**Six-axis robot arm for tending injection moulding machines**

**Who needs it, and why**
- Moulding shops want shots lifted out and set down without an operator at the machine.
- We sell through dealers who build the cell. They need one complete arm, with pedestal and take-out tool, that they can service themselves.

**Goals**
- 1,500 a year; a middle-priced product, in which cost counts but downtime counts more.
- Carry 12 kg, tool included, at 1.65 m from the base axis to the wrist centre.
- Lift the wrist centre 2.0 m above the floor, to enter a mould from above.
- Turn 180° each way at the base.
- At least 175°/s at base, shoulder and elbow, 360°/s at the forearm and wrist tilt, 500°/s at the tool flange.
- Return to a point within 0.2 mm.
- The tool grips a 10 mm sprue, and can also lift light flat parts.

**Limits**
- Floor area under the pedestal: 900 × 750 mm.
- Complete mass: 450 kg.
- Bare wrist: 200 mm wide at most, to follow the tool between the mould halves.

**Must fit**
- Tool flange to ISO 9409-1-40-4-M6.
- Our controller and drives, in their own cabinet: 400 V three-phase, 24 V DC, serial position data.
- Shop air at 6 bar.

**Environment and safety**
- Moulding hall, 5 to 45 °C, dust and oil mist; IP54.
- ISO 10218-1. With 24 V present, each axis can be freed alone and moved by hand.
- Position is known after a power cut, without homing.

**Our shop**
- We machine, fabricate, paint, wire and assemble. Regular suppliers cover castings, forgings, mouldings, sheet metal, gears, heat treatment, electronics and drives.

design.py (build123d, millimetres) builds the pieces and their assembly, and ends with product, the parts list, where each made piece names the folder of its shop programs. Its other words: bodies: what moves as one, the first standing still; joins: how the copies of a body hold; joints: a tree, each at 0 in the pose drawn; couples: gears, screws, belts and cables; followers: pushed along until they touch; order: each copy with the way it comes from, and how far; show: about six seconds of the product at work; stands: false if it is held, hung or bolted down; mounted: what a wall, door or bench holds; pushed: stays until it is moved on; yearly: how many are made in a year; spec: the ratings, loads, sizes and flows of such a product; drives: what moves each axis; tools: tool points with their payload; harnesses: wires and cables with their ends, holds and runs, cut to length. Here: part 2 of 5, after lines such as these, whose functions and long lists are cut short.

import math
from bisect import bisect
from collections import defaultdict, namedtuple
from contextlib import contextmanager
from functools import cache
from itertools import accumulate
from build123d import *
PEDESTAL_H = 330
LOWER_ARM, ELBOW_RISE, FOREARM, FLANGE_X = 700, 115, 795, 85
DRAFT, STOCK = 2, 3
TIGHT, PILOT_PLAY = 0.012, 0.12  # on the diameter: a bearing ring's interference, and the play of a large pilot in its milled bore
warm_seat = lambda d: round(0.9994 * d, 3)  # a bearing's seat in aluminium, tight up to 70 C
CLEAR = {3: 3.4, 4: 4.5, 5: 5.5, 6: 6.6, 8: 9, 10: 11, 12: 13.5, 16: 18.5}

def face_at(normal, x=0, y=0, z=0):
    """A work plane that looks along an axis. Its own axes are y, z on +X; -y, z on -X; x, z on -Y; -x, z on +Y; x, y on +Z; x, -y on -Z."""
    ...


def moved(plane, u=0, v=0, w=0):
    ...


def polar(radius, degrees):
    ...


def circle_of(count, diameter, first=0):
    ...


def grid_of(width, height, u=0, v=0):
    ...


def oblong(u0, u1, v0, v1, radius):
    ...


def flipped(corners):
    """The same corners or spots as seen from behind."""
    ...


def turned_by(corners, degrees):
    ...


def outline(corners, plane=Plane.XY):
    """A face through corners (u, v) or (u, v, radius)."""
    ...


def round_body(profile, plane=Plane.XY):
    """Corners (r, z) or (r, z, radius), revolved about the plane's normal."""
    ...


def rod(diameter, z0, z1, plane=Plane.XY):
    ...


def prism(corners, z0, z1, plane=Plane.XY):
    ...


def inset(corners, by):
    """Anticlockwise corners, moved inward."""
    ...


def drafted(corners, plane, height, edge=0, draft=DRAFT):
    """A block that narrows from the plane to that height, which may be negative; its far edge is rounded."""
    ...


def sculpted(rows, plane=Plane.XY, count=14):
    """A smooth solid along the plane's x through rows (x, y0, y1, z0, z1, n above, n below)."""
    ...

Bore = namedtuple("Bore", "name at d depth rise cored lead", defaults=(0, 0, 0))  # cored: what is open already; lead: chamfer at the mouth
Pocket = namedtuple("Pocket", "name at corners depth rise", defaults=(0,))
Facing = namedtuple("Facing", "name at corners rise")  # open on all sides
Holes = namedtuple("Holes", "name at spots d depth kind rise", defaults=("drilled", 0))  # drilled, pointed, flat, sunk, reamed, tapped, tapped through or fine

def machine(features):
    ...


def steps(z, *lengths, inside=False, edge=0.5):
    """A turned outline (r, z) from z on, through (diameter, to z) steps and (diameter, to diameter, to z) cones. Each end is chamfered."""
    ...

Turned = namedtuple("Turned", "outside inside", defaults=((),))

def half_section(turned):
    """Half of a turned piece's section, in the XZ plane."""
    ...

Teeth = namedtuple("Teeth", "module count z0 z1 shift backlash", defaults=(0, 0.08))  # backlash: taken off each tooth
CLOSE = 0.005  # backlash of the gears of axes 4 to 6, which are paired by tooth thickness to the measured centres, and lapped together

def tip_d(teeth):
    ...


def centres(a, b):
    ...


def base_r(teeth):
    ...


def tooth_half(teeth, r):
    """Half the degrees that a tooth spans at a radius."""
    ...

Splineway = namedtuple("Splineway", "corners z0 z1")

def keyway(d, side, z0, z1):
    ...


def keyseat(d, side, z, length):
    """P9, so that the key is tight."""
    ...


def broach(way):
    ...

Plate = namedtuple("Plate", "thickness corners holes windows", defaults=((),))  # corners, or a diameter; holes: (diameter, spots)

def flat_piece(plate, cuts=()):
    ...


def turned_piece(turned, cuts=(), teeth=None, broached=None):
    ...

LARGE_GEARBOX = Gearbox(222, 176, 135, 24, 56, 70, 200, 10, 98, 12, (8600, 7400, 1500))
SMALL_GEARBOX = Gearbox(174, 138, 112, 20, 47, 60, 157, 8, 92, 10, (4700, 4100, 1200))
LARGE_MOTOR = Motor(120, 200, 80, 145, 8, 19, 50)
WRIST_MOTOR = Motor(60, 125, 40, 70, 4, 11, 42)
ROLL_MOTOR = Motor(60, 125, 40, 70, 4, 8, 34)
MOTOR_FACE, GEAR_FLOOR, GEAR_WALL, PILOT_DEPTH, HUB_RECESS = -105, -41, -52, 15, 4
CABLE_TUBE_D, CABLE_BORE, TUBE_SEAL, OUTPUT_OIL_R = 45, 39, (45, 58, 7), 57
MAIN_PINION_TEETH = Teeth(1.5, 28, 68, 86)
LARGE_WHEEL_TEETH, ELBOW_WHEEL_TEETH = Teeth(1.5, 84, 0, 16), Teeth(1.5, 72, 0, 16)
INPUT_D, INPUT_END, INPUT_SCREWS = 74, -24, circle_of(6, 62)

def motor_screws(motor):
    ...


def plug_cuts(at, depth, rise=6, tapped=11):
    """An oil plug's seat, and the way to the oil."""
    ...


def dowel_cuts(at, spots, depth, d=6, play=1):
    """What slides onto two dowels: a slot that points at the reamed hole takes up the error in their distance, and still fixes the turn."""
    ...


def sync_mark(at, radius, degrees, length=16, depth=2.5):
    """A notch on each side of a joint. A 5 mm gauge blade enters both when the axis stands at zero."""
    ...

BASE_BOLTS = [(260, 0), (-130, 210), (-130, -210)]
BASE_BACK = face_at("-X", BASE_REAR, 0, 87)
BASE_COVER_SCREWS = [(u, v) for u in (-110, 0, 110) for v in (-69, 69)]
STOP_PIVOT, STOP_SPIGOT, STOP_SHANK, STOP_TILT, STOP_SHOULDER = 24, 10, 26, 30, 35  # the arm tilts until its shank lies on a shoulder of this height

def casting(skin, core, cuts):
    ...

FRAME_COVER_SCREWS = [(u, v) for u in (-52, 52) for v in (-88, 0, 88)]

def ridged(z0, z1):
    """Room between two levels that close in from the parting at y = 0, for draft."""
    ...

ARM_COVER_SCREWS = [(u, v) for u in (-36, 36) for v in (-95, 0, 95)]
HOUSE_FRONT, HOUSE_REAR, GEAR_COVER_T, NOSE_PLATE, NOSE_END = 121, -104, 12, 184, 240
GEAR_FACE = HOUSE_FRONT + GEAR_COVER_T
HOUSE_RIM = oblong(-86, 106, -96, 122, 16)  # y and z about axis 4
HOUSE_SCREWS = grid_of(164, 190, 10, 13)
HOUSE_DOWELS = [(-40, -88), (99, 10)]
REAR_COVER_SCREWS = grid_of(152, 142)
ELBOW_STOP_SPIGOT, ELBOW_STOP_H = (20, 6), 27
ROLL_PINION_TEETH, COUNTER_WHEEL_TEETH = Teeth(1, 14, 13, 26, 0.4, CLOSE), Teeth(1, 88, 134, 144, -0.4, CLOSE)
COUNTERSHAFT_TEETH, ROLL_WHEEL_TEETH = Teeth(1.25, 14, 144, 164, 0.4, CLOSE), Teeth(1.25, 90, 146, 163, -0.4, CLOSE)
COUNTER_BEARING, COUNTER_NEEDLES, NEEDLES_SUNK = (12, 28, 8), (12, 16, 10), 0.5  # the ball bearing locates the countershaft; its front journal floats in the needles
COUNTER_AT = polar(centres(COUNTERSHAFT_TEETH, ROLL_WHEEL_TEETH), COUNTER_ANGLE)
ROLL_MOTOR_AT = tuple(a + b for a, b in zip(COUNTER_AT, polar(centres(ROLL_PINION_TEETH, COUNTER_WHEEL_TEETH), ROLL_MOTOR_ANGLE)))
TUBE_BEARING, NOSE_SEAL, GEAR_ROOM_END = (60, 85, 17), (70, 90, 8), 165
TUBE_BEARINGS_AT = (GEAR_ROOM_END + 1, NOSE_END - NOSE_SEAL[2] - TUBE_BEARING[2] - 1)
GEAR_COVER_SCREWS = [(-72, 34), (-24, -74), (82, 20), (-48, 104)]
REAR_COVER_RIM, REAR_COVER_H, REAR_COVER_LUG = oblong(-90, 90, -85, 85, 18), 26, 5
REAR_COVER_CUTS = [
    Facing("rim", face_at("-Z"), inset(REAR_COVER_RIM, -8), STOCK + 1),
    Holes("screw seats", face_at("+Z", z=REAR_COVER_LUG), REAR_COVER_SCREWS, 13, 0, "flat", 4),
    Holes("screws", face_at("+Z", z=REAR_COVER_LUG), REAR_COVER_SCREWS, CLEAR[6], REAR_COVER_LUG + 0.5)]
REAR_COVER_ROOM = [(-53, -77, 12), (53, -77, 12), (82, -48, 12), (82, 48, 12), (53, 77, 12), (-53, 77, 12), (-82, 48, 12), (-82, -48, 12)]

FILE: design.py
def rear_cover_room():
    return drafted(REAR_COVER_ROOM, face_at("+Z", z=-STOCK), REAR_COVER_H + STOCK - 5, 6, 8)


@cache
def rear_cover_skin():
    with BuildPart() as skin:
        add(drafted(REAR_COVER_RIM, face_at("+Z", z=-STOCK), REAR_COVER_H + STOCK, 10, 8))
        add(rear_cover_room(), mode=Mode.SUBTRACT)
        for x, y in REAR_COVER_SCREWS:
            corner = Plane((x, y, REAR_COVER_H + 1), (math.copysign(1, x), math.copysign(1, y), 0), (0, 0, 1))
            add(drafted(oblong(-9.5, 40, -50, 50, 8), corner, REAR_COVER_LUG + 1 - REAR_COVER_H, 2, 8), mode=Mode.SUBTRACT)
    return skin.part


def make_rear_cover():
    return casting(rear_cover_skin(), None, REAR_COVER_CUTS)


# ---------------------------------------------------------------- forearm tube and wrist housing
WRIST_REAR, SEALING_PLATE_T, CHEEK_Y, BARREL_R, FORK_GAP = -130, 3, 80, 72, 54
TUBE_END = FOREARM + WRIST_REAR - SEALING_PLATE_T
SHAFT_TEETH, WRIST_WHEEL_TEETH = Teeth(1, 25, 0, 10, 0.5, CLOSE), Teeth(1, 65, 5.5, 14.5, -0.5, CLOSE)
PINION_Y = centres(SHAFT_TEETH, WRIST_WHEEL_TEETH)
WRIST_SCREWS, WRIST_DOWELS = grid_of(100, 90), [(0, 46), (0, -46)]
FRONT_BEARING, FRONT_SEAL, FRONT_BEARING_AT, SPUR_ROOM = (30, 42, 7), (30, 42, 6), TUBE_END - 53, 37
REAR_SEAL = (28, 38, 7)  # the two seals keep the oil of axis 4 and of the wrist out of the hollow tube
TUBE_AXES = Plane((0, 0, 0), (0, 0, 1), (0, 1, 0))
FLARE_ROWS = [(560, -47, 47, -47, 47, 2, 2), (590, -57, 57, -53, 53, 2.2, 2.2), (626, -84, 84, -61, 61, 3.4, 3.4), (TUBE_END + 5, -86, 86, -62, 62, 3.6, 3.6)]
TUBE_START = ROLL_WHEEL_TEETH.z1
TUBE_JOURNAL = steps(TUBE_START, (TUBE_BEARING[0] + 2 * TIGHT, TUBE_BEARINGS_AT[1] + TUBE_BEARING[2]), (NOSE_SEAL[0], NOSE_END + 2))[:-2] + [(NOSE_SEAL[0] / 2, NOSE_END + 2), (84, NOSE_END + 2)]
ROLL_WHEEL_SCREWS, ROLL_WHEEL_PINS, TUBE_SCREW_GRIP, SCREW_POCKET_Y = circle_of(8, 48), circle_of(2, 49, 22.5), 24, 37
TUBE_FACE, TUBE_BACK, FOREARM_TIE = face_at("+Z", z=TUBE_END), face_at("-Z", z=TUBE_START), face_at("+Y", 44, SCREW_POCKET_Y, 601)
FOREARM_CUTS = [
    Facing("wrist face", TUBE_FACE, oblong(-92, 92, -68, 68, 12), STOCK + 3),
    Pocket("spur room", TUBE_FACE, oblong(-PINION_Y - 34, PINION_Y + 34, -34, 34, 34), SPUR_ROOM),
    Bore("shaft bearing seat", TUBE_FACE.offset(-SPUR_ROOM), FRONT_BEARING[1] - TIGHT, TUBE_END - SPUR_ROOM - FRONT_BEARING_AT, 0, 36, 0.5),
    Holes("wrist screws", TUBE_FACE, WRIST_SCREWS, CLEAR[8], TUBE_SCREW_GRIP + 1),
    *dowel_cuts(TUBE_FACE, WRIST_DOWELS, 9),
    Bore("shaft seal seat", TUBE_BACK, REAR_SEAL[1], REAR_SEAL[2] + 0.5, 0, 29, 0.8),
    Bore("shaft passage", TUBE_BACK.offset(-REAR_SEAL[2] - 0.5), 33, 8, 0, 29),
    Holes("wheel screws", TUBE_BACK, ROLL_WHEEL_SCREWS, 5, 14.5, "tapped"),
    Holes("wheel pins", TUBE_BACK, ROLL_WHEEL_PINS, 6, 11),
    sync_mark(face_at("+Y", 0, 82, NOSE_END), 5, 90),
    *[Pocket("screw pocket", face_at(way, x, math.copysign(SCREW_POCKET_Y, y), TUBE_END - TUBE_SCREW_GRIP), oblong(-13, 13, -50, 0, 5), 0, 26)
      for x, y in WRIST_SCREWS for way in ["+Y" if y > 0 else "-Y"]],
    Holes("tie post", FOREARM_TIE, [(0, 0)], 6, 12, "tapped")]


@cache
def forearm_tube_skin():
    with BuildPart() as skin:
        add(round_body([(0, TUBE_START - 4), (33, TUBE_START - STOCK), (33, 224), (38, 228), (38, NOSE_END - 3), (82, NOSE_END - 1), (81, 262, 20), (51, 336, 40), (50, 600), (0, 600)]))
        add([drafted(oblong(-52, 52, 365, 566, 6), face_at(way), 28, 3) for way in ("+Y", "-Y")])  # flat panels on both sides
        add(sculpted(FLARE_ROWS, TUBE_AXES) & ridged(500, TUBE_END + 4))
    return skin.part


@cache
def forearm_tube_core():
    return round_body([(0, 120), (14.5, 120), (14.5, 175), (18, 178), (18, 266, 4), (73, 252, 5), (73, 262, 4), (44.5, 334, 40), (44, 596, 8), (18.5, 604), (18.5, 640), (29, 642), (29, 710), (0, 710)])


def make_forearm_tube():
    with BuildPart() as piece:
        add(forearm_tube_skin())
        add(forearm_tube_core(), mode=Mode.SUBTRACT)
        add(round_body([(0, 150), (0, TUBE_START), *TUBE_JOURNAL, (84, 150)]), mode=Mode.SUBTRACT)
        machine(FOREARM_CUTS)
    return piece.part


WRIST_ROWS = [(WRIST_REAR - 5, -86, 86, -62, 62, 3.6, 3.6), (-116, -86, 86, -61, 61, 3.6, 3.6), (-92, -80, 80, -52, 52, 3.2, 3.2), (-60, -78, 78, -56, 56, 4, 4), (-14, -77, 77, -66, 66, 6, 6)]
CROWN_BORE, CROWN_FLOOR, SIDE_COVER_SCREWS = 118, 50, circle_of(6, 127, 30)
TILT_SEAL, TILT_SEAL_AT, TRUNNION_BEARING, TRUNNION_BEARING_AT = (65, 80, 8), 30, (65, 85, 10), 39  # from the wrist's middle outward
WRIST_BACK, SHIM_T = face_at("-X", WRIST_REAR), 0.5  # each shim is picked from 0.3 to 0.7
WRIST_BEARING, PINION_BEARINGS_AT, PINION_ROOM_END = (20, 42, 15), (-94, WRIST_REAR + SHIM_T), -46
PINION_SHOULDER = PINION_BEARINGS_AT[0] + WRIST_BEARING[2]
WRIST_PLUGS = [face_at("+X", BARREL_R - 2.5, 56, 0), *(face_at("-Z", 0, y, 2.5 - BARREL_R) for y in (56, -56))]  # filler; a drain under each cheek
WRIST_DAMPER_X = -84
WRIST_HOUSING_CUTS = [
    Facing("rear face", WRIST_BACK, oblong(-92, 92, -68, 68, 12), STOCK + 3),
    *[cut for y in (PINION_Y, -PINION_Y) for cut in (
        Bore("pinion bearing seat", moved(WRIST_BACK, y), warm_seat(WRIST_BEARING[1]), PINION_SHOULDER - WRIST_REAR, lead=0.5),
        Bore("pinion passage", moved(WRIST_BACK, y, 0, WRIST_REAR - PINION_SHOULDER), 29, PINION_ROOM_END - PINION_SHOULDER))],
    Holes("shaft end relief", WRIST_BACK, [(0, 0)], 24, 10, "flat"),
    Holes("wrist screws", WRIST_BACK, WRIST_SCREWS, 8, 16, "tapped"),
    Holes("guide pins", WRIST_BACK, WRIST_DOWELS, 6, 9, "reamed"),
    *[cut for side in (face_at("+Y"), face_at("-Y")) for cut in (
        Bore("cover face", side.offset(CHEEK_Y), 150, 0, 8, CROWN_BORE - 6),
        Bore("crown room", side.offset(CHEEK_Y), CROWN_BORE + PILOT_PLAY, CHEEK_Y - CROWN_FLOOR, 0, 76, 0.8),
        Bore("trunnion bearing seat", side.offset(CROWN_FLOOR), warm_seat(TRUNNION_BEARING[1]), CROWN_FLOOR - TRUNNION_BEARING_AT, 0, 72, 0.5),
        Bore("seal seat", side.offset(TRUNNION_BEARING_AT), TILT_SEAL[1], TRUNNION_BEARING_AT - TILT_SEAL_AT, 0, 62, 0.8),
        Bore("trunnion passage", side.offset(TILT_SEAL_AT), 68, TILT_SEAL_AT - FORK_GAP / 2 + 1, 0, 62),
        Holes("cover screws", side.offset(CHEEK_Y), SIDE_COVER_SCREWS, 4, 10, "tapped"))],
    Holes("damper", face_at("+Z", WRIST_DAMPER_X, 0, 40), [(0, 0)], 10, 80),
    sync_mark(face_at("+Z", z=BARREL_R), FORK_GAP / 2 + 3, 90),
    *[cut for plug in WRIST_PLUGS for cut in plug_cuts(plug, 16, tapped=14.5)[:2]]]


@cache
def wrist_housing_skin():
    with BuildPart() as skin:
        add(round_body([(0, -CHEEK_Y - 5), (68.5, -CHEEK_Y - 5), (BARREL_R - 1, -CHEEK_Y + 8, 10), (BARREL_R, -30), (BARREL_R, 30), (BARREL_R - 1, CHEEK_Y - 8, 10), (68.5, CHEEK_Y + 5), (0, CHEEK_Y + 5)], face_at("+Y"))
            & face_at("+Y") * ridged(-CHEEK_Y - 4, CHEEK_Y + 4))
        add(sculpted(WRIST_ROWS) & face_at("+X") * ridged(WRIST_REAR - 4, 100))
    return skin.part


@cache
def wrist_housing_core():
    with BuildPart() as core:
        add(rod(2 * BARREL_R + 4, -FORK_GAP / 2, FORK_GAP / 2, face_at("-Y")))
        add(prism([(0, -80), (0, 80), (-96, 80), (-96, 44, 6), (-82, 16), (-60, 16), (-60, -16), (-82, -16), (-96, -44, 6), (-96, -80)], -FORK_GAP / 2, FORK_GAP / 2, face_at("-Y")))
        for side in (face_at("+Y"), face_at("-Y")):
            bores = ((68, TILT_SEAL_AT), (TILT_SEAL[1], TRUNNION_BEARING_AT), (TRUNNION_BEARING[1], CROWN_FLOOR), (CROWN_BORE, CHEEK_Y + 32))
            add(round_body([(0, 0), *steps(0, *((d - 2 * STOCK, to + STOCK) for d, to in bores), edge=0), (0, bores[-1][1] + STOCK)], side))
    return core.part


def make_wrist_housing():
    return casting(wrist_housing_skin(), wrist_housing_core(), WRIST_HOUSING_CUTS)


# ---------------------------------------------------------------- pedestal
PEDESTAL_X, PEDESTAL_W, PEDESTAL_TUBE, PEDESTAL_WALL = (-440, 310), 600, 80, 4
PEDESTAL_TOP = Plate(25, oblong(*PEDESTAL_X, -PEDESTAL_W / 2, PEDESTAL_W / 2, 8), [(22, [(275, 250), (275, -250)])])
PEDESTAL_FACE = face_at("+Z", z=PEDESTAL_TOP.thickness)
PEDESTAL_TOP_CUTS = [Holes("anchor bolts", PEDESTAL_FACE, BASE_BOLTS, 16, PEDESTAL_TOP.thickness, "tapped through"),
                     *[Bore("locating sleeve H7", moved(PEDESTAL_FACE, *spot), 25, 4, 0, 14, 0.5) for spot in BASE_BOLTS[1:]]]
PEDESTAL_FOOT = Plate(12, oblong(-75, 75, -75, 75, 10), [(14, grid_of(116, 116))])
LEG_SPAN = (PEDESTAL_X[1] - PEDESTAL_X[0] - PEDESTAL_TUBE - 4, PEDESTAL_W - PEDESTAL_TUBE - 4)
LEGS = grid_of(*LEG_SPAN, sum(PEDESTAL_X) / 2)
Bar = namedtuple("Bar", "w h length wall r", defaults=(0, 0))  # sawn stock along z
PEDESTAL_LEG = Bar(PEDESTAL_TUBE, PEDESTAL_TUBE, PEDESTAL_H - PEDESTAL_TOP.thickness - PEDESTAL_FOOT.thickness, PEDESTAL_WALL, 6)
PEDESTAL_SIDE_RAIL, PEDESTAL_END_RAIL = (PEDESTAL_LEG._replace(length=span - PEDESTAL_TUBE) for span in LEG_SPAN)
VENT_CUTS = [Holes("vent", face_at("-Y", 0, -PEDESTAL_TUBE / 2, 60), [(0, 0)], 6, 6)]


def sawn_piece(bar, cuts=()):
    with BuildPart() as piece:
        extrude(outline(oblong(-bar.w / 2, bar.w / 2, -bar.h / 2, bar.h / 2, bar.r)), bar.length, dir=(0, 0, 1))
        if bar.wall:
            w, h = bar.w / 2 - bar.wall, bar.h / 2 - bar.wall
            extrude(outline(oblong(-w, w, -h, h, max(bar.r - bar.wall, 0))), bar.length, dir=(0, 0, 1), mode=Mode.SUBTRACT)
        machine(cuts)
    return piece.part


def make_pedestal_top():
    return flat_piece(PEDESTAL_TOP, PEDESTAL_TOP_CUTS)


def make_pedestal_foot():
    return flat_piece(PEDESTAL_FOOT)


def make_pedestal_leg():
    return sawn_piece(PEDESTAL_LEG, VENT_CUTS)


def make_pedestal_side_rail():
    return sawn_piece(PEDESTAL_SIDE_RAIL, VENT_CUTS)


def make_pedestal_end_rail():
    return sawn_piece(PEDESTAL_END_RAIL, VENT_CUTS)


# ---------------------------------------------------------------- covers, gaskets and the electronics in the base
GASKET_T, GASKET_GAP, COVER_T = 1.5, 1.2, 3
POWER_AT, SIGNAL_AT, COVER_GLAND_AT, EARTH_AT = (-35, 32), (44, 34), (-24, 18), (84, 48)
BUTTONS_AT = [(30 * k - 75, -6) for k in range(6)]  # one brake release for each axis
POWER_SCREWS, TRAY_SCREWS = grid_of(103, 32, *POWER_AT), [(-70, -30), (70, -30)]  # bulkhead housing, size 16B
BASE_COVER = Plate(COVER_T, oblong(-122, 122, -80, 80, 10), [(CLEAR[6], BASE_COVER_SCREWS), (CLEAR[4], POWER_SCREWS), (CLEAR[5], [*TRAY_SCREWS, EARTH_AT]), (16.2, [SIGNAL_AT, *BUTTONS_AT])],
                   [oblong(POWER_AT[0] - 43, POWER_AT[0] + 43, POWER_AT[1] - 17.5, POWER_AT[1] + 17.5, 2)])
BASE_GASKET = Plate(GASKET_T, BASE_COVER.corners, BASE_COVER.holes[:1], [oblong(-104, 104, -60, 60, 14)])
FRAME_COVER = Plate(COVER_T, oblong(-62, 62, -98, 98, 12), [(CLEAR[6], FRAME_COVER_SCREWS), (16.2, [COVER_GLAND_AT])])
FRAME_GASKET = Plate(GASKET_T, FRAME_COVER.corners, FRAME_COVER.holes[:1], [oblong(-42, 42, -80, 80, 14)])
ARM_COVER = Plate(COVER_T, oblong(-45, 45, -105, 105, 12), [(CLEAR[6], ARM_COVER_SCREWS)])
ARM_GASKET = Plate(GASKET_T, ARM_COVER.corners, ARM_COVER.holes, [oblong(-26, 26, -88, 88, 14)])
REAR_GASKET = Plate(GASKET_T, inset(REAR_COVER_RIM, 1), [(CLEAR[6], REAR_COVER_SCREWS)], [inset(REAR_COVER_ROOM, 2)])
TRAY_T, TRAY_W, TRAY_L, TRAY_FLANGE, TRAY_Z, STANDOFF_H = 1.5, 184, 168, 32, 37, 10
MEASURING_BOARD_AT, BRAKE_BOARD_AT, BATTERY_AT, TRAY_POST = (84, -42), (116, 59), (48, 50), (158, 22)
MEASURING_BOARD = Plate(1.6, oblong(-62, 62, -46, 46, 2), [(3.2, grid_of(114, 82) + [(0, 41), (0, -41)])])
BRAKE_BOARD = Plate(1.6, oblong(-35, 35, -30, 30, 2), [(3.2, grid_of(60, 50))])
BATTERY_EARS = [(0, -37), (0, 37)]
TRAY_STANDOFFS = [(x + u, y + v) for (x, y), spots in ((MEASURING_BOARD_AT, MEASURING_BOARD.holes[0][1]), (BRAKE_BOARD_AT, BRAKE_BOARD.holes[0][1]), (BATTERY_AT, BATTERY_EARS)) for u, v in spots]
TRAY_HOLES, TRAY_SCREW_H = [(4.2, TRAY_STANDOFFS), (CLEAR[6], [TRAY_POST])], BASE_BACK.origin.Z + TRAY_SCREWS[0][1] - TRAY_Z
BUTTON_GUARD = Turned(steps(0, (28, 16)), steps(0, (16.2, 2), (24, 16), inside=True))
WARNING_PLATE = Plate(1, [(-78, -58, 3), (78, -58, 3), (78, -22, 3), (62, -22, 3), (62, -32), (-7, -32), (-15, -22, 1), (-23, -32), (-37, -32), (-45, -22, 1), (-53, -32), (-62, -32), (-62, -22, 3), (-78, -22, 3)],
                      [(CLEAR[5], TRAY_SCREWS)])  # its two points show the buttons of axes 2 and 3


def make_base_cover():
    return flat_piece(BASE_COVER)


def make_base_gasket():
    return flat_piece(BASE_GASKET)


def make_frame_cover():
    return flat_piece(FRAME_COVER)


def make_frame_gasket():
    return flat_piece(FRAME_GASKET)


def make_arm_cover():
    return flat_piece(ARM_COVER)


def make_arm_gasket():
    return flat_piece(ARM_GASKET)


def make_rear_gasket():
    return flat_piece(REAR_GASKET)


def make_tray():
    t = TRAY_T
    with BuildPart() as piece:
        extrude(outline([(0, 0, 2 * t), (TRAY_L, 0), (TRAY_L, t), (t, t, t), (t, TRAY_FLANGE), (0, TRAY_FLANGE)], face_at("-Y")), TRAY_W / 2, both=True)
        machine([Holes("shelf", face_at("+Z", z=t), spots, d, t) for d, spots in TRAY_HOLES])
        machine([Holes("flange", face_at("-X"), [(u, TRAY_SCREW_H) for u, _ in TRAY_SCREWS], CLEAR[5], t)])
    return piece.part


def make_measuring_board():
    return flat_piece(MEASURING_BOARD)


def make_brake_board():
    return flat_piece(BRAKE_BOARD)


def make_button_guard():
    return turned_piece(BUTTON_GUARD)


# ---------------------------------------------------------------- stops
# The sleeve cushions a slow overrun of axis 1. At full speed the arm bends over the base's shoulder and takes up 600 J; it is then changed.
STOP_ARM_L, STOP_SLEEVE_WALL, STOP_WASHER_GAP = 114, 6, 1.5
STOP_ARM_SIDE = [(21, -21, 20), (21, 9, 14), (STOP_SHANK / 2, 20, 10), (STOP_SHANK / 2, STOP_ARM_L, 3)]
STOP_ARM = Plate(20, STOP_ARM_SIDE + flipped(STOP_ARM_SIDE), [(STOP_PIVOT - 2, [(0, 0)])])
STOP_ARM_CUTS = [Bore("pivot H7", face_at("+Z", z=STOP_ARM.thickness), STOP_PIVOT, STOP_ARM.thickness + 0.5, 0, STOP_PIVOT - 2, 0.5)]
STOP_SLEEVE = Bar(STOP_SHANK + 2 * STOP_SLEEVE_WALL - 0.4, STOP_ARM.thickness + 2 * STOP_SLEEVE_WALL - 0.4, 56, STOP_SLEEVE_WALL, 6)
STOP_PIN_TOP = STOP_ARM.thickness + STOP_WASHER_GAP + 5.5
STOP_PIN = Turned(steps(-STOP_SPIGOT, (STOP_PIVOT - 0.05, STOP_ARM.thickness + STOP_WASHER_GAP), (36, STOP_PIN_TOP)), steps(-STOP_SPIGOT, (12.5, STOP_PIN_TOP), inside=True, edge=0.3))
ELBOW_STOP_PIN = Turned(steps(-ELBOW_STOP_SPIGOT[1], (ELBOW_STOP_SPIGOT[0] - 0.03, 0), (32, 4), (24, ELBOW_STOP_H)), steps(-ELBOW_STOP_SPIGOT[1], (12.5, ELBOW_STOP_H), inside=True))
DAMPER_H, DAMPER_SEAT_H = 20, 6
DAMPER = Turned([(13, 0), (13, 3), (12, DAMPER_H, 3)], [(3.2, 0), (3.3, DAMPER_SEAT_H), (6.5, DAMPER_SEAT_H), (6.8, DAMPER_H)])
WRIST_DAMPER_L = 46


def make_stop_arm():
    return flat_piece(STOP_ARM, STOP_ARM_CUTS)


def make_stop_sleeve():
    return sawn_piece(STOP_SLEEVE)


def make_stop_pin():
    return turned_piece(STOP_PIN)


def make_elbow_stop_pin():
    return turned_piece(ELBOW_STOP_PIN)


def make_damper():
    return turned_piece(DAMPER)


def make_wrist_damper():  # meets only the bare flange, beyond the range of axis 5
    return flat_piece(Plate(WRIST_DAMPER_L, 10.5, []))


# ---------------------------------------------------------------- gears of axes 1 to 4
MAIN_PINION = Turned(steps(10, (34, MAIN_PINION_TEETH.z0), (tip_d(MAIN_PINION_TEETH), MAIN_PINION_TEETH.z1)), steps(10, (LARGE_MOTOR.shaft, MAIN_PINION_TEETH.z1), inside=True))
MAIN_PINION_KEYWAY, MAIN_KEY_AT = keyway(LARGE_MOTOR.shaft, 6, 10, MAIN_PINION_TEETH.z1), 30
MAIN_PINION_CUTS = [Holes("set screw", face_at("+Y", 0, 17, MAIN_KEY_AT), [(0, 0)], 6, 10, "tapped")]
LARGE_WHEEL, ELBOW_WHEEL = (Turned(steps(0, (tip_d(teeth), 16)), steps(0, (49, 14), (INPUT_D, 16), inside=True)) for teeth in (LARGE_WHEEL_TEETH, ELBOW_WHEEL_TEETH))
MAIN_WHEEL_CUTS = [Holes("screw seats", face_at("-Z"), INPUT_SCREWS, 9.5, 5.5, "flat"), Holes("screws", face_at("-Z"), INPUT_SCREWS, CLEAR[5], 15)]
CABLE_TUBE_FLANGE = (62, 3)
around = lambda centre, spots: [(centre[0] + u, centre[1] + v) for u, v in spots]
BUSH_COLLAR, BUSH_BEAD, BUSH_BEAD_AT = 3, 0.32, 9  # the harness glides on a bush at each mouth, whose bead snaps into a groove of the tube
TUBE_BUSH = Turned([(22, 0), (21.9, BUSH_COLLAR),
                    *around((CABLE_BORE / 2, BUSH_COLLAR), [(0.02, 0), (-0.06, BUSH_BEAD_AT - 1.1), (BUSH_BEAD, BUSH_BEAD_AT - 0.2), (BUSH_BEAD, BUSH_BEAD_AT + 0.2), (-0.06, BUSH_BEAD_AT + 1.2), (-0.2, 12)])],
                   [(20.5, 0), (18.5, 1.4), (17.6, 4), (17.5, 7), (17.8, 12), (18.3, 15)])


def cable_tube(gearbox):
    """Pressed into the gearbox's output; the thinner end runs in the lip seal."""
    end, top = GEAR_WALL - 1, gearbox.length
    bore = steps(end, (CABLE_BORE, top), inside=True, edge=1.5)
    grooves = [point for z in (end + BUSH_BEAD_AT, top - BUSH_BEAD_AT) for point in around((CABLE_BORE / 2, z), [(0, -1.3), (0.35, -0.3), (0.35, 0.3), (0, 1.3)])]
    return Turned(steps(end, (CABLE_TUBE_D, top - 15), (CABLE_TUBE_D + 1.04, top - CABLE_TUBE_FLANGE[1]), (CABLE_TUBE_FLANGE[0], top), edge=0.8), bore[:2] + grooves + bore[2:])


ROLL_PINION = Turned(steps(13, (tip_d(ROLL_PINION_TEETH), 26), (12, 34), edge=0.3), steps(13, (ROLL_MOTOR.shaft, 34), inside=True, edge=0.3))
ROLL_PIN = face_at("+X", 6, 0, 30)
ROLL_PINION_CUTS = [Holes("spring pin", ROLL_PIN, [(0, 0)], 3, 12.5)]
COUNTER_SEAT, COUNTER_JOURNAL, COUNTER_RACEWAY = 15, COUNTER_BEARING[0] + TIGHT / 2, COUNTER_NEEDLES[0]  # raceway h5
COUNTERSHAFT = Turned(steps(GEAR_FACE - COUNTER_BEARING[2], (COUNTER_JOURNAL, GEAR_FACE), (COUNTER_SEAT + 0.02, COUNTERSHAFT_TEETH.z0), (tip_d(COUNTERSHAFT_TEETH), COUNTERSHAFT_TEETH.z1),
                            (COUNTER_SEAT, GEAR_ROOM_END), (COUNTER_RACEWAY, GEAR_ROOM_END + COUNTER_NEEDLES[2] - NEEDLES_SUNK)))
COUNTER_KEY_AT = 138.6
COUNTERSHAFT_CUTS = [keyseat(COUNTER_SEAT, 5, COUNTER_KEY_AT, 10)]
COUNTER_WHEEL = Turned(*(steps(COUNTER_WHEEL_TEETH.z0, (d, COUNTER_WHEEL_TEETH.z1), inside=d == COUNTER_SEAT) for d in (tip_d(COUNTER_WHEEL_TEETH), COUNTER_SEAT)))
COUNTER_WHEEL_KEYWAY = keyway(COUNTER_SEAT, 5, COUNTER_WHEEL_TEETH.z0, COUNTER_WHEEL_TEETH.z1)
PRELOAD_SHIM = Plate(SHIM_T, 59, [(36, [(0, 0)]), (CLEAR[5], ROLL_WHEEL_SCREWS), (CLEAR[6], [(u, -v) for u, v in ROLL_WHEEL_PINS])])  # preloads the tapered rollers
ROLL_WHEEL_PILOT = TUBE_BEARING[0] + 0.05
ROLL_WHEEL = Turned(steps(ROLL_WHEEL_TEETH.z0, (tip_d(ROLL_WHEEL_TEETH), TUBE_START), (67, TUBE_BEARINGS_AT[0])),
                    steps(ROLL_WHEEL_TEETH.z0, (35, TUBE_START - SHIM_T), (ROLL_WHEEL_PILOT, TUBE_BEARINGS_AT[0]), inside=True))
ROLL_WHEEL_BACK = face_at("-Z", z=ROLL_WHEEL_TEETH.z0)
ROLL_WHEEL_CUTS = [Holes("screw seats", ROLL_WHEEL_BACK, ROLL_WHEEL_SCREWS, 9.5, 5, "flat"), Holes("screws", ROLL_WHEEL_BACK, ROLL_WHEEL_SCREWS, CLEAR[5], 18),
                   Holes("pins", ROLL_WHEEL_BACK, ROLL_WHEEL_PINS, 6, 18)]


def make_main_pinion():
    return turned_piece(MAIN_PINION, MAIN_PINION_CUTS, MAIN_PINION_TEETH, MAIN_PINION_KEYWAY)


def make_large_wheel():
    return turned_piece(LARGE_WHEEL, MAIN_WHEEL_CUTS, LARGE_WHEEL_TEETH)


def make_elbow_wheel():
    return turned_piece(ELBOW_WHEEL, MAIN_WHEEL_CUTS, ELBOW_WHEEL_TEETH)


def make_large_cable_tube():
    return turned_piece(cable_tube(LARGE_GEARBOX))


def make_elbow_cable_tube():
    return turned_piece(cable_tube(SMALL_GEARBOX))


def make_tube_bush():
    return turned_piece(TUBE_BUSH)


def make_roll_pinion():
    return turned_piece(ROLL_PINION, ROLL_PINION_CUTS, ROLL_PINION_TEETH)


def make_countershaft():
    return turned_piece(COUNTERSHAFT, COUNTERSHAFT_CUTS, COUNTERSHAFT_TEETH)


def make_counter_wheel():
    return turned_piece(COUNTER_WHEEL, (), COUNTER_WHEEL_TEETH, COUNTER_WHEEL_KEYWAY)


def make_preload_shim():
    return flat_piece(PRELOAD_SHIM)


def make_roll_wheel():
    return turned_piece(ROLL_WHEEL, ROLL_WHEEL_CUTS, ROLL_WHEEL_TEETH)


# ---------------------------------------------------------------- belts and coaxial shafts of axes 5 and 6
BELT_PITCH, BELT_W, MOTOR_GROOVES, PULLEY_W = 5, 9, 16, 11  # HTD 5M
Belt = namedtuple("Belt", "length grooves toward z pillars")  # toward: from the shafts to the motor; z: where the pulley's teeth begin
TILT_BELT, SPIN_BELT = Belt(350, 60, 122, 98, [(6, 88), (-61, 14)]), Belt(265, 40, 12.5, 80, [(70, -28), (48, -39)])
pitch_r = lambda grooves: grooves * BELT_PITCH / 2 / math.pi
pulley_d = lambda grooves: round(2 * pitch_r(grooves) - 1.14, 2)


def belt_span(belt):
    """The centre distance at which the belt is taut."""
    big, small, span = pitch_r(belt.grooves), pitch_r(MOTOR_GROOVES), belt.length / 4
    for _ in range(8):
        lean = math.asin((big - small) / span)
        span = (belt.length - math.pi * (big + small) - 2 * lean * (big - small)) / 2 / math.cos(lean)
    return span


motor_at = lambda belt: polar(belt_span(belt), belt.toward)
PILLARS, PILLAR_H, MOTOR_PLATE_T, SLOT_WASHER_T = TILT_BELT.pillars + SPIN_BELT.pillars, 45, 8, 2
MOTOR_PLATE_AT = HOUSE_FRONT - PILLAR_H - MOTOR_PLATE_T
OUTER_SEAL, INNER_SEAL = (25, 33, 4), (10, 17, 3)
GEAR_COVER = Plate(GEAR_COVER_T, HOUSE_RIM, [(CLEAR[10], HOUSE_SCREWS), (31, [(0, 0)]), (38, [ROLL_MOTOR_AT])])
COVER_FRONT, COVER_BACK = face_at("+Z", z=GEAR_COVER_T), Plane((0, 0, 0), (-1, 0, 0), (0, 0, -1))
GEAR_COVER_CUTS = [
    Bore("shaft bearing seat", COVER_FRONT, warm_seat(37), 7, 0, 31, 0.5),
    Bore("countershaft bearing seat", moved(COVER_FRONT, *COUNTER_AT), warm_seat(COUNTER_BEARING[1]), COUNTER_BEARING[2], lead=0.5),
    Bore("countershaft relief", moved(COVER_FRONT, *COUNTER_AT, -COUNTER_BEARING[2]), 24, 1),
    *dowel_cuts(COVER_FRONT, HOUSE_DOWELS, 12.2),
    Holes("screws", COVER_FRONT, GEAR_COVER_SCREWS, CLEAR[5], 12.5),
    Bore("shaft seal seat", COVER_BACK, OUTER_SEAL[1], 5.5, 0, 31, 0.5),
    Bore("O-ring recess", moved(COVER_BACK, *flipped([ROLL_MOTOR_AT])[0]), 48, 2.4, 0, 38),
    Bore("motor spigot H7", moved(COVER_BACK, *flipped([ROLL_MOTOR_AT])[0], -2.4), ROLL_MOTOR.spigot, 10, 0, 38, 0.5),
    Holes("motor screws", COVER_BACK, flipped(around(ROLL_MOTOR_AT, motor_screws(ROLL_MOTOR))), 4, 8, "tapped"),
    Holes("pillars", COVER_BACK, flipped(PILLARS), 5, 7.6, "tapped")]
PILLAR = Turned(steps(0, (20, PILLAR_H)))  # solid, to lead the motor's heat into the housing
PILLAR_CUTS = [*(Holes("end thread", at, [(0, 0)], 5, 13, "tapped") for at in (face_at("+Z", z=PILLAR_H), face_at("-Z"))), Holes("tommy bar", face_at("+X", 10, 0, PILLAR_H / 2), [(0, 0)], 4, 21)]


def motor_plate(belt, corners):
    """Slides on its pillars, 4 in to slacken the belt and 2 out to tension it; it comes out with its motor through the rear opening."""
    slot = turned_by(oblong(-5, 7, -3.3, 3.3, 3.2), belt.toward)
    plate = Plate(MOTOR_PLATE_T, corners, [(WRIST_MOTOR.spigot + 1, [motor_at(belt)])], [[(x + u, y + v, r) for u, v, r in slot] for x, y in belt.pillars])
    return plate, [Holes("motor screws", face_at("+Z", z=MOTOR_PLATE_T), around(motor_at(belt), motor_screws(WRIST_MOTOR)), 4, MOTOR_PLATE_T, "tapped through")]


TILT_PLATE, TILT_PLATE_CUTS = motor_plate(TILT_BELT, [(-72, 3, 6), (-50, 3, 6), (-6, 29, 6), (17, 76, 6), (17, 102, 6), (-72, 92, 14)])
SPIN_PLATE, SPIN_PLATE_CUTS = motor_plate(SPIN_BELT, [(28, -50, 6), (64, -50, 6), (88, -32, 6), (88, 43, 5), (28, 43, 5)])


def groove_corners(count):
    """An HTD 5M groove on +x: 2.16 deep, flanks open 6 degrees, tips rounded 0.48."""
    r = pulley_d(count) / 2
    side = [(r - 2.16, 1.44, 1.55), (math.sqrt(r * r - 1.66 ** 2), 1.66, 0.48)]
    return [(u, -v, radius) for u, v, radius in side[::-1]] + side


RIM_SCREWS, MOTOR_PULLEY_W, WRIST_KEY_AT, TILT_KEY_AT, SPIN_KEY_AT = circle_of(3, 44, 60), 13, 26.5, 15, -3
rim_d = lambda belt: round(pulley_d(belt.grooves) + 6)
MOTOR_PULLEY = Turned(steps(0, (pulley_d(MOTOR_GROOVES), MOTOR_PULLEY_W), (19.5, 17), edge=0.3), steps(0, (WRIST_MOTOR.shaft, 17), inside=True))
TILT_PULLEY = Turned(steps(0, (pulley_d(TILT_BELT.grooves), PULLEY_W), (rim_d(TILT_BELT), 13), (40, 22), edge=0.3), steps(0, (25, 22), inside=True))
SPIN_PULLEY = Turned(steps(-11, (26, 0), (pulley_d(SPIN_BELT.grooves), PULLEY_W), (rim_d(SPIN_BELT), 13), (18, 17), (12.6, 18), edge=0.3), steps(-11, (10, 18), inside=True, edge=0.3))
MOTOR_PULLEY_KEYWAY, TILT_PULLEY_KEYWAY, SPIN_PULLEY_KEYWAY = keyway(WRIST_MOTOR.shaft, 4, 0, 17), keyway(25, 4, 0, 22), keyway(10, 3, -11, 18)
RIM_THREADS = Holes("rim screws", face_at("-Z"), RIM_SCREWS, 3, 7, "tapped")
TILT_PULLEY_CUTS = [RIM_THREADS, Holes("set screw on the key", face_at("+X", 20, 0, 17.5), [(0, 0)], 5, 9.5, "tapped")]
SPIN_PULLEY_CUTS = [RIM_THREADS, Holes("set screw on the key", face_at("+X", 13, 0, -5), [(0, 0)], 5, 10.5, "tapped")]
TILT_RIM, SPIN_RIM = (Plate(1, rim_d(belt), [(28, [(0, 0)]), (CLEAR[3], RIM_SCREWS)]) for belt in (TILT_BELT, SPIN_BELT))
OUTER_SHAFT_TEETH = SHAFT_TEETH._replace(z0=TUBE_END - 23.5, z1=TUBE_END - 13.5)
OUTER_SHAFT_TUBE, SHAFT_GEAR_AT = (32, 17), TUBE_END - 11.5
FRONT_JOURNAL, FRONT_SEAL_AT = FRONT_BEARING[0] + TIGHT, FRONT_BEARING_AT + FRONT_BEARING[2] + 0.5
OUTER_SHAFT = Turned(steps(TILT_BELT.z, (24.97, 122), (25 + TIGHT, GEAR_FACE), (27, REAR_SEAL[0], GEAR_FACE + 2), (REAR_SEAL[0], 182), (OUTER_SHAFT_TUBE[0], FRONT_BEARING_AT),
                           (FRONT_JOURNAL, FRONT_SEAL_AT + 6.5), (FRONT_JOURNAL, 28, FRONT_SEAL_AT + 9), (23, OUTER_SHAFT_TEETH.z0), (tip_d(SHAFT_TEETH), OUTER_SHAFT_TEETH.z1)),
                     steps(TILT_BELT.z, (19 - TIGHT, TILT_BELT.z + 5), (OUTER_SHAFT_TUBE[1], OUTER_SHAFT_TEETH.z1 - 5), (19 - TIGHT, OUTER_SHAFT_TEETH.z1), inside=True, edge=0.3))
OUTER_SHAFT_CUTS = [keyseat(25, 4, TILT_BELT.z + TILT_KEY_AT, 12)]
INNER_SHAFT = Turned([(4.1, SPIN_BELT.z - 12), (5, SPIN_BELT.z - 9.5), (5, SHAFT_GEAR_AT + 20)])  # the cone leads it into its seal
SHAFT_PIN = face_at("+X", 9, 0, 15)
INNER_SHAFT_CUTS = [keyseat(10, 3, SPIN_BELT.z + SPIN_KEY_AT, 10), Holes("spring pin", face_at("+X", 5, 0, SHAFT_GEAR_AT + SHAFT_PIN.origin.Z), [(0, 0)], 3, 10.5)]
SHAFT_GEAR = Turned(steps(-2, (12.6, 0), (tip_d(SHAFT_TEETH), SHAFT_TEETH.z1), (18, 20), edge=0.3), steps(-2, (10, 20), inside=True, edge=0.3))
SHAFT_GEAR_CUTS = [Holes("spring pin", SHAFT_PIN, [(0, 0)], 3, 18.5)]


def make_gear_cover():
    return flat_piece(GEAR_COVER, GEAR_COVER_CUTS)


def make_pillar():
    return turned_piece(PILLAR, PILLAR_CUTS)


def make_tilt_motor_plate():
    return flat_piece(TILT_PLATE, TILT_PLATE_CUTS)


def make_spin_motor_plate():
    return flat_piece(SPIN_PLATE, SPIN_PLATE_CUTS)


def pulley_piece(turned, count, width, way, cuts=()):
    teeth = outline([corner for k in range(count) for corner in turned_by(groove_corners(count), 360 * (k + 0.5) / count)])
    with BuildPart() as piece:
        revolve(half_section(turned), Axis.Z)
        extrude(Face(Wire.make_circle(pitch_r(count) + 1), [teeth.outer_wire()]), width, dir=(0, 0, 1), mode=Mode.SUBTRACT)
        machine(cuts)
        broach(way)
    return piece.part


def make_motor_pulley():
    return pulley_piece(MOTOR_PULLEY, MOTOR_GROOVES, MOTOR_PULLEY_W, MOTOR_PULLEY_KEYWAY)


def make_tilt_pulley():
    return pulley_piece(TILT_PULLEY, TILT_BELT.grooves, PULLEY_W, TILT_PULLEY_KEYWAY, TILT_PULLEY_CUTS)


def make_spin_pulley():
    return pulley_piece(SPIN_PULLEY, SPIN_BELT.grooves, PULLEY_W, SPIN_PULLEY_KEYWAY, SPIN_PULLEY_CUTS)

def make_tilt_rim():
    return flat_piece(TILT_RIM)


def make_spin_rim():
    return flat_piece(SPIN_RIM)


def make_outer_shaft():
    return turned_piece(OUTER_SHAFT, OUTER_SHAFT_CUTS, OUTER_SHAFT_TEETH)


def make_inner_shaft():
    return turned_piece(INNER_SHAFT, INNER_SHAFT_CUTS)


def make_shaft_gear():
    return turned_piece(SHAFT_GEAR, SHAFT_GEAR_CUTS, SHAFT_TEETH)


# ---------------------------------------------------------------- wrist
SEALING_PLATE = Plate(SEALING_PLATE_T, [(-85, -30, 50), (-58, -61, 36), (58, -61, 36), (85, -30, 50), (85, 30, 50), (58, 61, 36), (-58, 61, 36), (-85, 30, 50)],
                      [(CLEAR[8], WRIST_SCREWS), (6.3, WRIST_DOWELS), (34, [(PINION_Y, 0), (-PINION_Y, 0)]), (22, [(0, 0)])])
WRIST_JOURNAL, WRIST_WHEEL_BORE, WRIST_WHEEL_L, END_WASHER_T = WRIST_BEARING[0] + TIGHT, 16, 32, 2
WRIST_WHEEL = Turned(steps(0, (26, WRIST_WHEEL_TEETH.z0), (tip_d(WRIST_WHEEL_TEETH), WRIST_WHEEL_TEETH.z1), (26, WRIST_WHEEL_L)), steps(0, (WRIST_WHEEL_BORE, WRIST_WHEEL_L), inside=True))
WRIST_WHEEL_KEYWAY = keyway(WRIST_WHEEL_BORE, 5, 0, WRIST_WHEEL_L)
end_thread = lambda at: Holes("end screw", at, [(0, 0)], 6, 15, "tapped")

PINION_SHAFT_TEETH, CROWN_TEETH, CROWN_RADII, CROWN_PLAY = Teeth(2, 11, -59, -47, 0.4, CLOSE), 49, (48, 58), 0.008
CROWN_RATIO, PINION_TIP_D = CROWN_TEETH / PINION_SHAFT_TEETH.count, 27
CROWN_TIP, CROWN_FLANK_END, CROWN_ROOT, CROWN_WEB, CROWN_BACK = (PINION_Y + depth for depth in (9.8, 13.2, 14, 16, 24))
PINION_SHAFT_END, PINION_KEY_AT = PINION_BEARINGS_AT[1] - WRIST_WHEEL_L + 1, WRIST_REAR - 15
PINION_SHAFT = Turned(steps(PINION_SHAFT_END, (WRIST_WHEEL_BORE + 0.02, PINION_BEARINGS_AT[1] + 1), (WRIST_JOURNAL, PINION_SHOULDER), (25, PINION_SHOULDER + 3), (18.4, PINION_SHAFT_TEETH.z0),
                            (PINION_TIP_D, PINION_SHAFT_TEETH.z1)))
PINION_SHAFT_CUTS = [keyseat(WRIST_WHEEL_BORE, 5, PINION_KEY_AT, 20), end_thread(face_at("-Z", z=PINION_SHAFT_END))]
PINION_SPACER = Turned(*(steps(0, (d, PINION_BEARINGS_AT[0] - PINION_BEARINGS_AT[1] - WRIST_BEARING[2]), inside=d < 26, edge=0.3) for d in (26, 20.1)))
TILT_W, CROWN_PILOT, IDLER_PILOT, IDLER_BEARING, IDLER_BEARINGS_AT, PAIR_GAP = 50, 20, 46, (20, 42, 12), (26, 40), 2
TRUNNION_TRACK, TRUNNION_JOURNAL, TRUNNION_COLLAR = TILT_SEAL[0] - 0.05, TRUNNION_BEARING[0] + TIGHT, 71
TRUNNION = [(61, TRUNNION_TRACK, TILT_SEAL_AT + 1), (TRUNNION_TRACK, TRUNNION_BEARING_AT), (TRUNNION_JOURNAL, TRUNNION_BEARING_AT + TRUNNION_BEARING[2])]  # a 20 degree cone leads it into the seal
CROWN_SCREWS, CROWN_DOWELS = [polar(25, a) for a in (60, 120, 240, 300)], circle_of(2, 50, 90)
through_crown = lambda z, depth: [Holes("screws", face_at("+Z", z=z), CROWN_SCREWS, CLEAR[6], depth + 0.5), Holes("dowels", face_at("+Z", z=z), CROWN_DOWELS, 6, depth + 0.5, "reamed")]
TRUNNION_SHIM = Plate(SHIM_T, 61, [(CROWN_PILOT + 0.5, [(0, 0)]), (CLEAR[6], CROWN_SCREWS + CROWN_DOWELS)])  # one preloads the trunnion bearings, one sets the tilt crown's backlash
TILT_TRUNNION = Turned(steps(TILT_W / 2 - 2.5, (CROWN_PILOT - 0.03, TILT_W / 2 + SHIM_T), *TRUNNION, (TRUNNION_COLLAR, CROWN_WEB - SHIM_T), (CROWN_PILOT - 0.03, CROWN_WEB + 5)))
TILT_TRUNNION_CUTS = through_crown(CROWN_WEB - SHIM_T, CROWN_WEB - TILT_W / 2)
TILT_CROWN = Turned(steps(CROWN_TIP, (2 * CROWN_RADII[1], CROWN_BACK), edge=0.3), steps(CROWN_TIP, (2 * CROWN_RADII[0], CROWN_WEB), (CROWN_PILOT, CROWN_BACK), inside=True, edge=0.3))
SPIN_CROWN_CUTS = [Holes("puller threads", face_at("+Z", z=CROWN_BACK), circle_of(2, 78), 6, CROWN_BACK - CROWN_WEB, "tapped through")]
TILT_CROWN_CUTS = through_crown(CROWN_BACK, CROWN_BACK - CROWN_WEB) + SPIN_CROWN_CUTS
IDLER_END, IDLER_SCREWS, STEEL_SEAT = IDLER_BEARINGS_AT[1] + IDLER_BEARING[2], [polar(27, a) for a in range(60, 301, 48)], WRIST_BEARING[1] - TIGHT
SPIN_TRUNNION = Turned(steps(TILT_W / 2 - 2.5, (IDLER_PILOT - 0.03, TILT_W / 2), *TRUNNION, (TRUNNION_COLLAR, IDLER_END + 2)),
                       steps(TILT_W / 2 - 2.5, (STEEL_SEAT, IDLER_BEARINGS_AT[1] - PAIR_GAP), (37, IDLER_BEARINGS_AT[1]), (STEEL_SEAT, IDLER_END + 2), inside=True))
SPIN_TRUNNION_CUTS = [Holes("screws", face_at("+Z", z=IDLER_END + 2), IDLER_SCREWS, CLEAR[4], 30)]

# Axis 6: a mitre pair, each wheel tight on an involute spline.
SPLINE, SPLINE_BORE, SPLINE_NECK = Teeth(0.8, 20, 0, 0, 0, 0), 15, 13.8
SPLINE_CORNERS = [polar(r, 360 * k / SPLINE.count + side * tooth_half(SPLINE, r)) for k in range(SPLINE.count) for side in (-1, 1) for r in (7.55, 8, 8.45, 8.9)[::-side]]
SPIN_HUB = (IDLER_END + SHIM_T, 73)
SPIN_CROWN = Turned(steps(SPIN_HUB[0], (27, CROWN_TIP), (2 * CROWN_RADII[1], CROWN_BACK), (27, SPIN_HUB[1])), steps(SPIN_HUB[0], (WRIST_BEARING[0], 56), (SPLINE_BORE, SPIN_HUB[1]), inside=True))
SPIN_CROWN_DISH = Bore("dish inside the teeth", face_at("-Z", z=CROWN_WEB), 2 * CROWN_RADII[0], 0, CROWN_WEB - CROWN_TIP, 30)
BEVEL_MODULE, BEVEL_TEETH, BEVEL_PLAY, BEVEL_DISH = 2.5, 16, 0.003, 15.2
BEVEL_HEAD, BEVEL_HOLLOW = [(14.4, 12.3), (21.6, 18.4), (17.5, 22.5), (13, 22.5)], [(13.9, 12.3), (11, BEVEL_DISH)]
IDLER_SPLINE = SPLINE._replace(z0=65, z1=SPIN_HUB[1] - 0.5)
IDLER_BEVEL = Turned([*BEVEL_HEAD, *steps(22.5, (26, IDLER_BEARINGS_AT[0]), (WRIST_JOURNAL, 54.2), (WRIST_JOURNAL, 18.6, 55), (SPLINE_NECK, IDLER_SPLINE.z0), (tip_d(SPLINE), IDLER_SPLINE.z1))[2:]],
                     [*BEVEL_HOLLOW, (0, BEVEL_DISH), (0, IDLER_SPLINE.z1)])
IDLER_BEVEL_CUTS = [end_thread(face_at("+Z", z=IDLER_SPLINE.z1))]
TILT_NOSE, FLANGE_PILOT, FLANGE_BEARINGS_AT, FLANGE_SEAL, FLANGE_BACK = face_at("+X", 34), 45, (35, 52), FRONT_SEAL, 75
FLANGE_BEVEL = Turned([*BEVEL_HEAD, (13, 34.5), (12.5, FLANGE_BEARINGS_AT[0])], [*BEVEL_HOLLOW, *steps(BEVEL_DISH, (SPLINE_BORE, 31.5), (WRIST_BEARING[0], FLANGE_BEARINGS_AT[0]), inside=True)])
SPIN_CROWN_SPLINE, FLANGE_BEVEL_SPLINE = Splineway(SPLINE_CORNERS, *SPIN_HUB), Splineway(SPLINE_CORNERS, BEVEL_DISH, FLANGE_BEARINGS_AT[0])
FLANGE_SCREWS, FLANGE_DOWEL, FLANGE_SPLINE = circle_of(4, 40, 45), [(20, 0)], SPLINE._replace(z0=BEVEL_DISH + 0.5, z1=22.5)  # ISO 9409-1-40-4-M6
FLANGE_SHOULDER = FLANGE_BEARINGS_AT[1] + WRIST_BEARING[2]
TOOL_FLANGE = Turned(steps(FLANGE_SPLINE.z0, (tip_d(SPLINE), FLANGE_SPLINE.z1), (SPLINE_NECK, 32.5), (18.6, WRIST_JOURNAL, 33.3), (WRIST_JOURNAL, FLANGE_SHOULDER), (26, FLANGE_SHOULDER + 0.4),
                           (29, FLANGE_SEAL[0], FLANGE_SHOULDER + 1.7), (FLANGE_SEAL[0], FLANGE_BACK), (49.98, FLANGE_X)), steps(FLANGE_SPLINE.z0, (0, FLANGE_X - 6), (25, FLANGE_X), inside=True))
FLANGE_FACE = face_at("+Z", z=FLANGE_X)
TOOL_FLANGE_CUTS = [Holes("tool screws", FLANGE_FACE, FLANGE_SCREWS, 6, FLANGE_X - FLANGE_BACK, "tapped through"), Holes("tool dowel", FLANGE_FACE, FLANGE_DOWEL, 6, 7, "reamed"),
                    sync_mark(FLANGE_FACE, 28, 90, 10, FLANGE_X - FLANGE_BACK + 0.5), end_thread(face_at("-Z", z=FLANGE_SPLINE.z0))]
HOUSING_FOOT, HOUSING_SCREWS = (TILT_NOSE.origin.X + SHIM_T, 42.5), grid_of(31, 55)
FLANGE_HOUSING = Turned(steps(30.5, (FLANGE_PILOT - 0.03, HOUSING_FOOT[0]), (76, HOUSING_FOOT[1]), (50, FLANGE_BACK - 1)),
                        steps(30.5, (STEEL_SEAT, FLANGE_BEARINGS_AT[1] - PAIR_GAP), (37, FLANGE_BEARINGS_AT[1]), (STEEL_SEAT, FLANGE_BACK - 1), inside=True, edge=0.3))
FLANGE_HOUSING_CUTS = [*[Pocket("flat", face_at("-Z", x, 0, HOUSING_FOOT[0]), oblong(-10, 10, -40, 40, 8), 8.5) for x in (35.3, -35.3)],
                       Holes("screws", face_at("-Z", z=HOUSING_FOOT[0]), HOUSING_SCREWS, CLEAR[6], 8.5), sync_mark(face_at("+Z", z=FLANGE_BACK - 1), 28, 90, 10, 6)]
FLANGE_SHIM = Plate(SHIM_T, oblong(-TILT_W / 2, TILT_W / 2, -35, 35, 12), [(FLANGE_PILOT + 0.4, [(0, 0)]), (CLEAR[6], HOUSING_SCREWS)])  # sets the mitre pair's backlash
TILT_BODY = Turned(steps(-TILT_W / 2, (2 * BARREL_R - 1, TILT_W / 2), edge=1))
TILT_PLUG, SPIN_SIDE, TILT_SIDE = face_at("-Y", 0, -BARREL_R + 5), face_at("+Z", z=TILT_W / 2), face_at("-Z", z=-TILT_W / 2)
TILT_BODY_CUTS = [
    Bore("trunnion pilot H7", SPIN_SIDE, IDLER_PILOT, 2.8, lead=0.5),
    Bore("idler bevel room", SPIN_SIDE.offset(-2.8), 44.5, 11.2),
    Holes("trunnion screws", SPIN_SIDE, IDLER_SCREWS, 4, 12.5, "tapped"),
    Bore("trunnion pilot H7", TILT_SIDE, CROWN_PILOT, 3, lead=0.5),
    Holes("crown screws", TILT_SIDE, CROWN_SCREWS, 6, 12.5, "tapped"),
    Holes("crown dowels", TILT_SIDE, CROWN_DOWELS, 6, 11.5, "reamed"),
    Pocket("pad round the plug", TILT_PLUG, oblong(-36, 36, -13, 13, 8), 0, 5),
    *plug_cuts(TILT_PLUG, 54)[1:],
    sync_mark(face_at("-Y", y=0.5 - BARREL_R), TILT_W / 2 - 1, 90),
    Facing("nose", TILT_NOSE, oblong(-68, 68, -32, 32, 5), 38),
    Bore("flange housing pilot H7", TILT_NOSE, FLANGE_PILOT, 4, lead=0.3),
    Bore("flange bevel room", TILT_NOSE.offset(-4), 44, 13.5),
    Bore("room for its toe", TILT_NOSE.offset(-17.5), 40, 14.5),
    Holes("flange housing screws", TILT_NOSE, [(v, u) for u, v in HOUSING_SCREWS], 6, 13, "tapped")]
SIDE_COVER_T, COVER_SPIGOT = 6, CROWN_BORE - 0.04
SIDE_COVER = Turned(steps(-10, (COVER_SPIGOT, -7.3), (CROWN_BORE - 4, -4), (COVER_SPIGOT, 0), (139, SIDE_COVER_T), edge=0.8), [(54, -10), (54, -0.5), (0, -0.5), (0, 2.5), (43, 2.5), (48, SIDE_COVER_T)])
SIDE_COVER_CUTS = [Holes("screws", face_at("+Z", z=SIDE_COVER_T), SIDE_COVER_SCREWS, CLEAR[4], 6.5), Holes("countersinks", face_at("+Z", z=SIDE_COVER_T), SIDE_COVER_SCREWS, 9.2, 0, "sunk")]
CROWN_SECTIONS = (47.5, 50, 53, 56, 58.5)


def crown_slope(radius):
    """At each radius a face gear's gap is that of the rack which the pinion's involute drives at this radius's speed."""
    return math.acos(base_r(PINION_SHAFT_TEETH) * CROWN_RATIO / radius)


def crown_half_gap(radius, z):
    base, slope = base_r(PINION_SHAFT_TEETH), crown_slope(radius)
    return (base * (slope + math.radians(tooth_half(PINION_SHAFT_TEETH, base))) - (z - PINION_Y) * math.sin(slope)) / math.cos(slope) + CROWN_PLAY
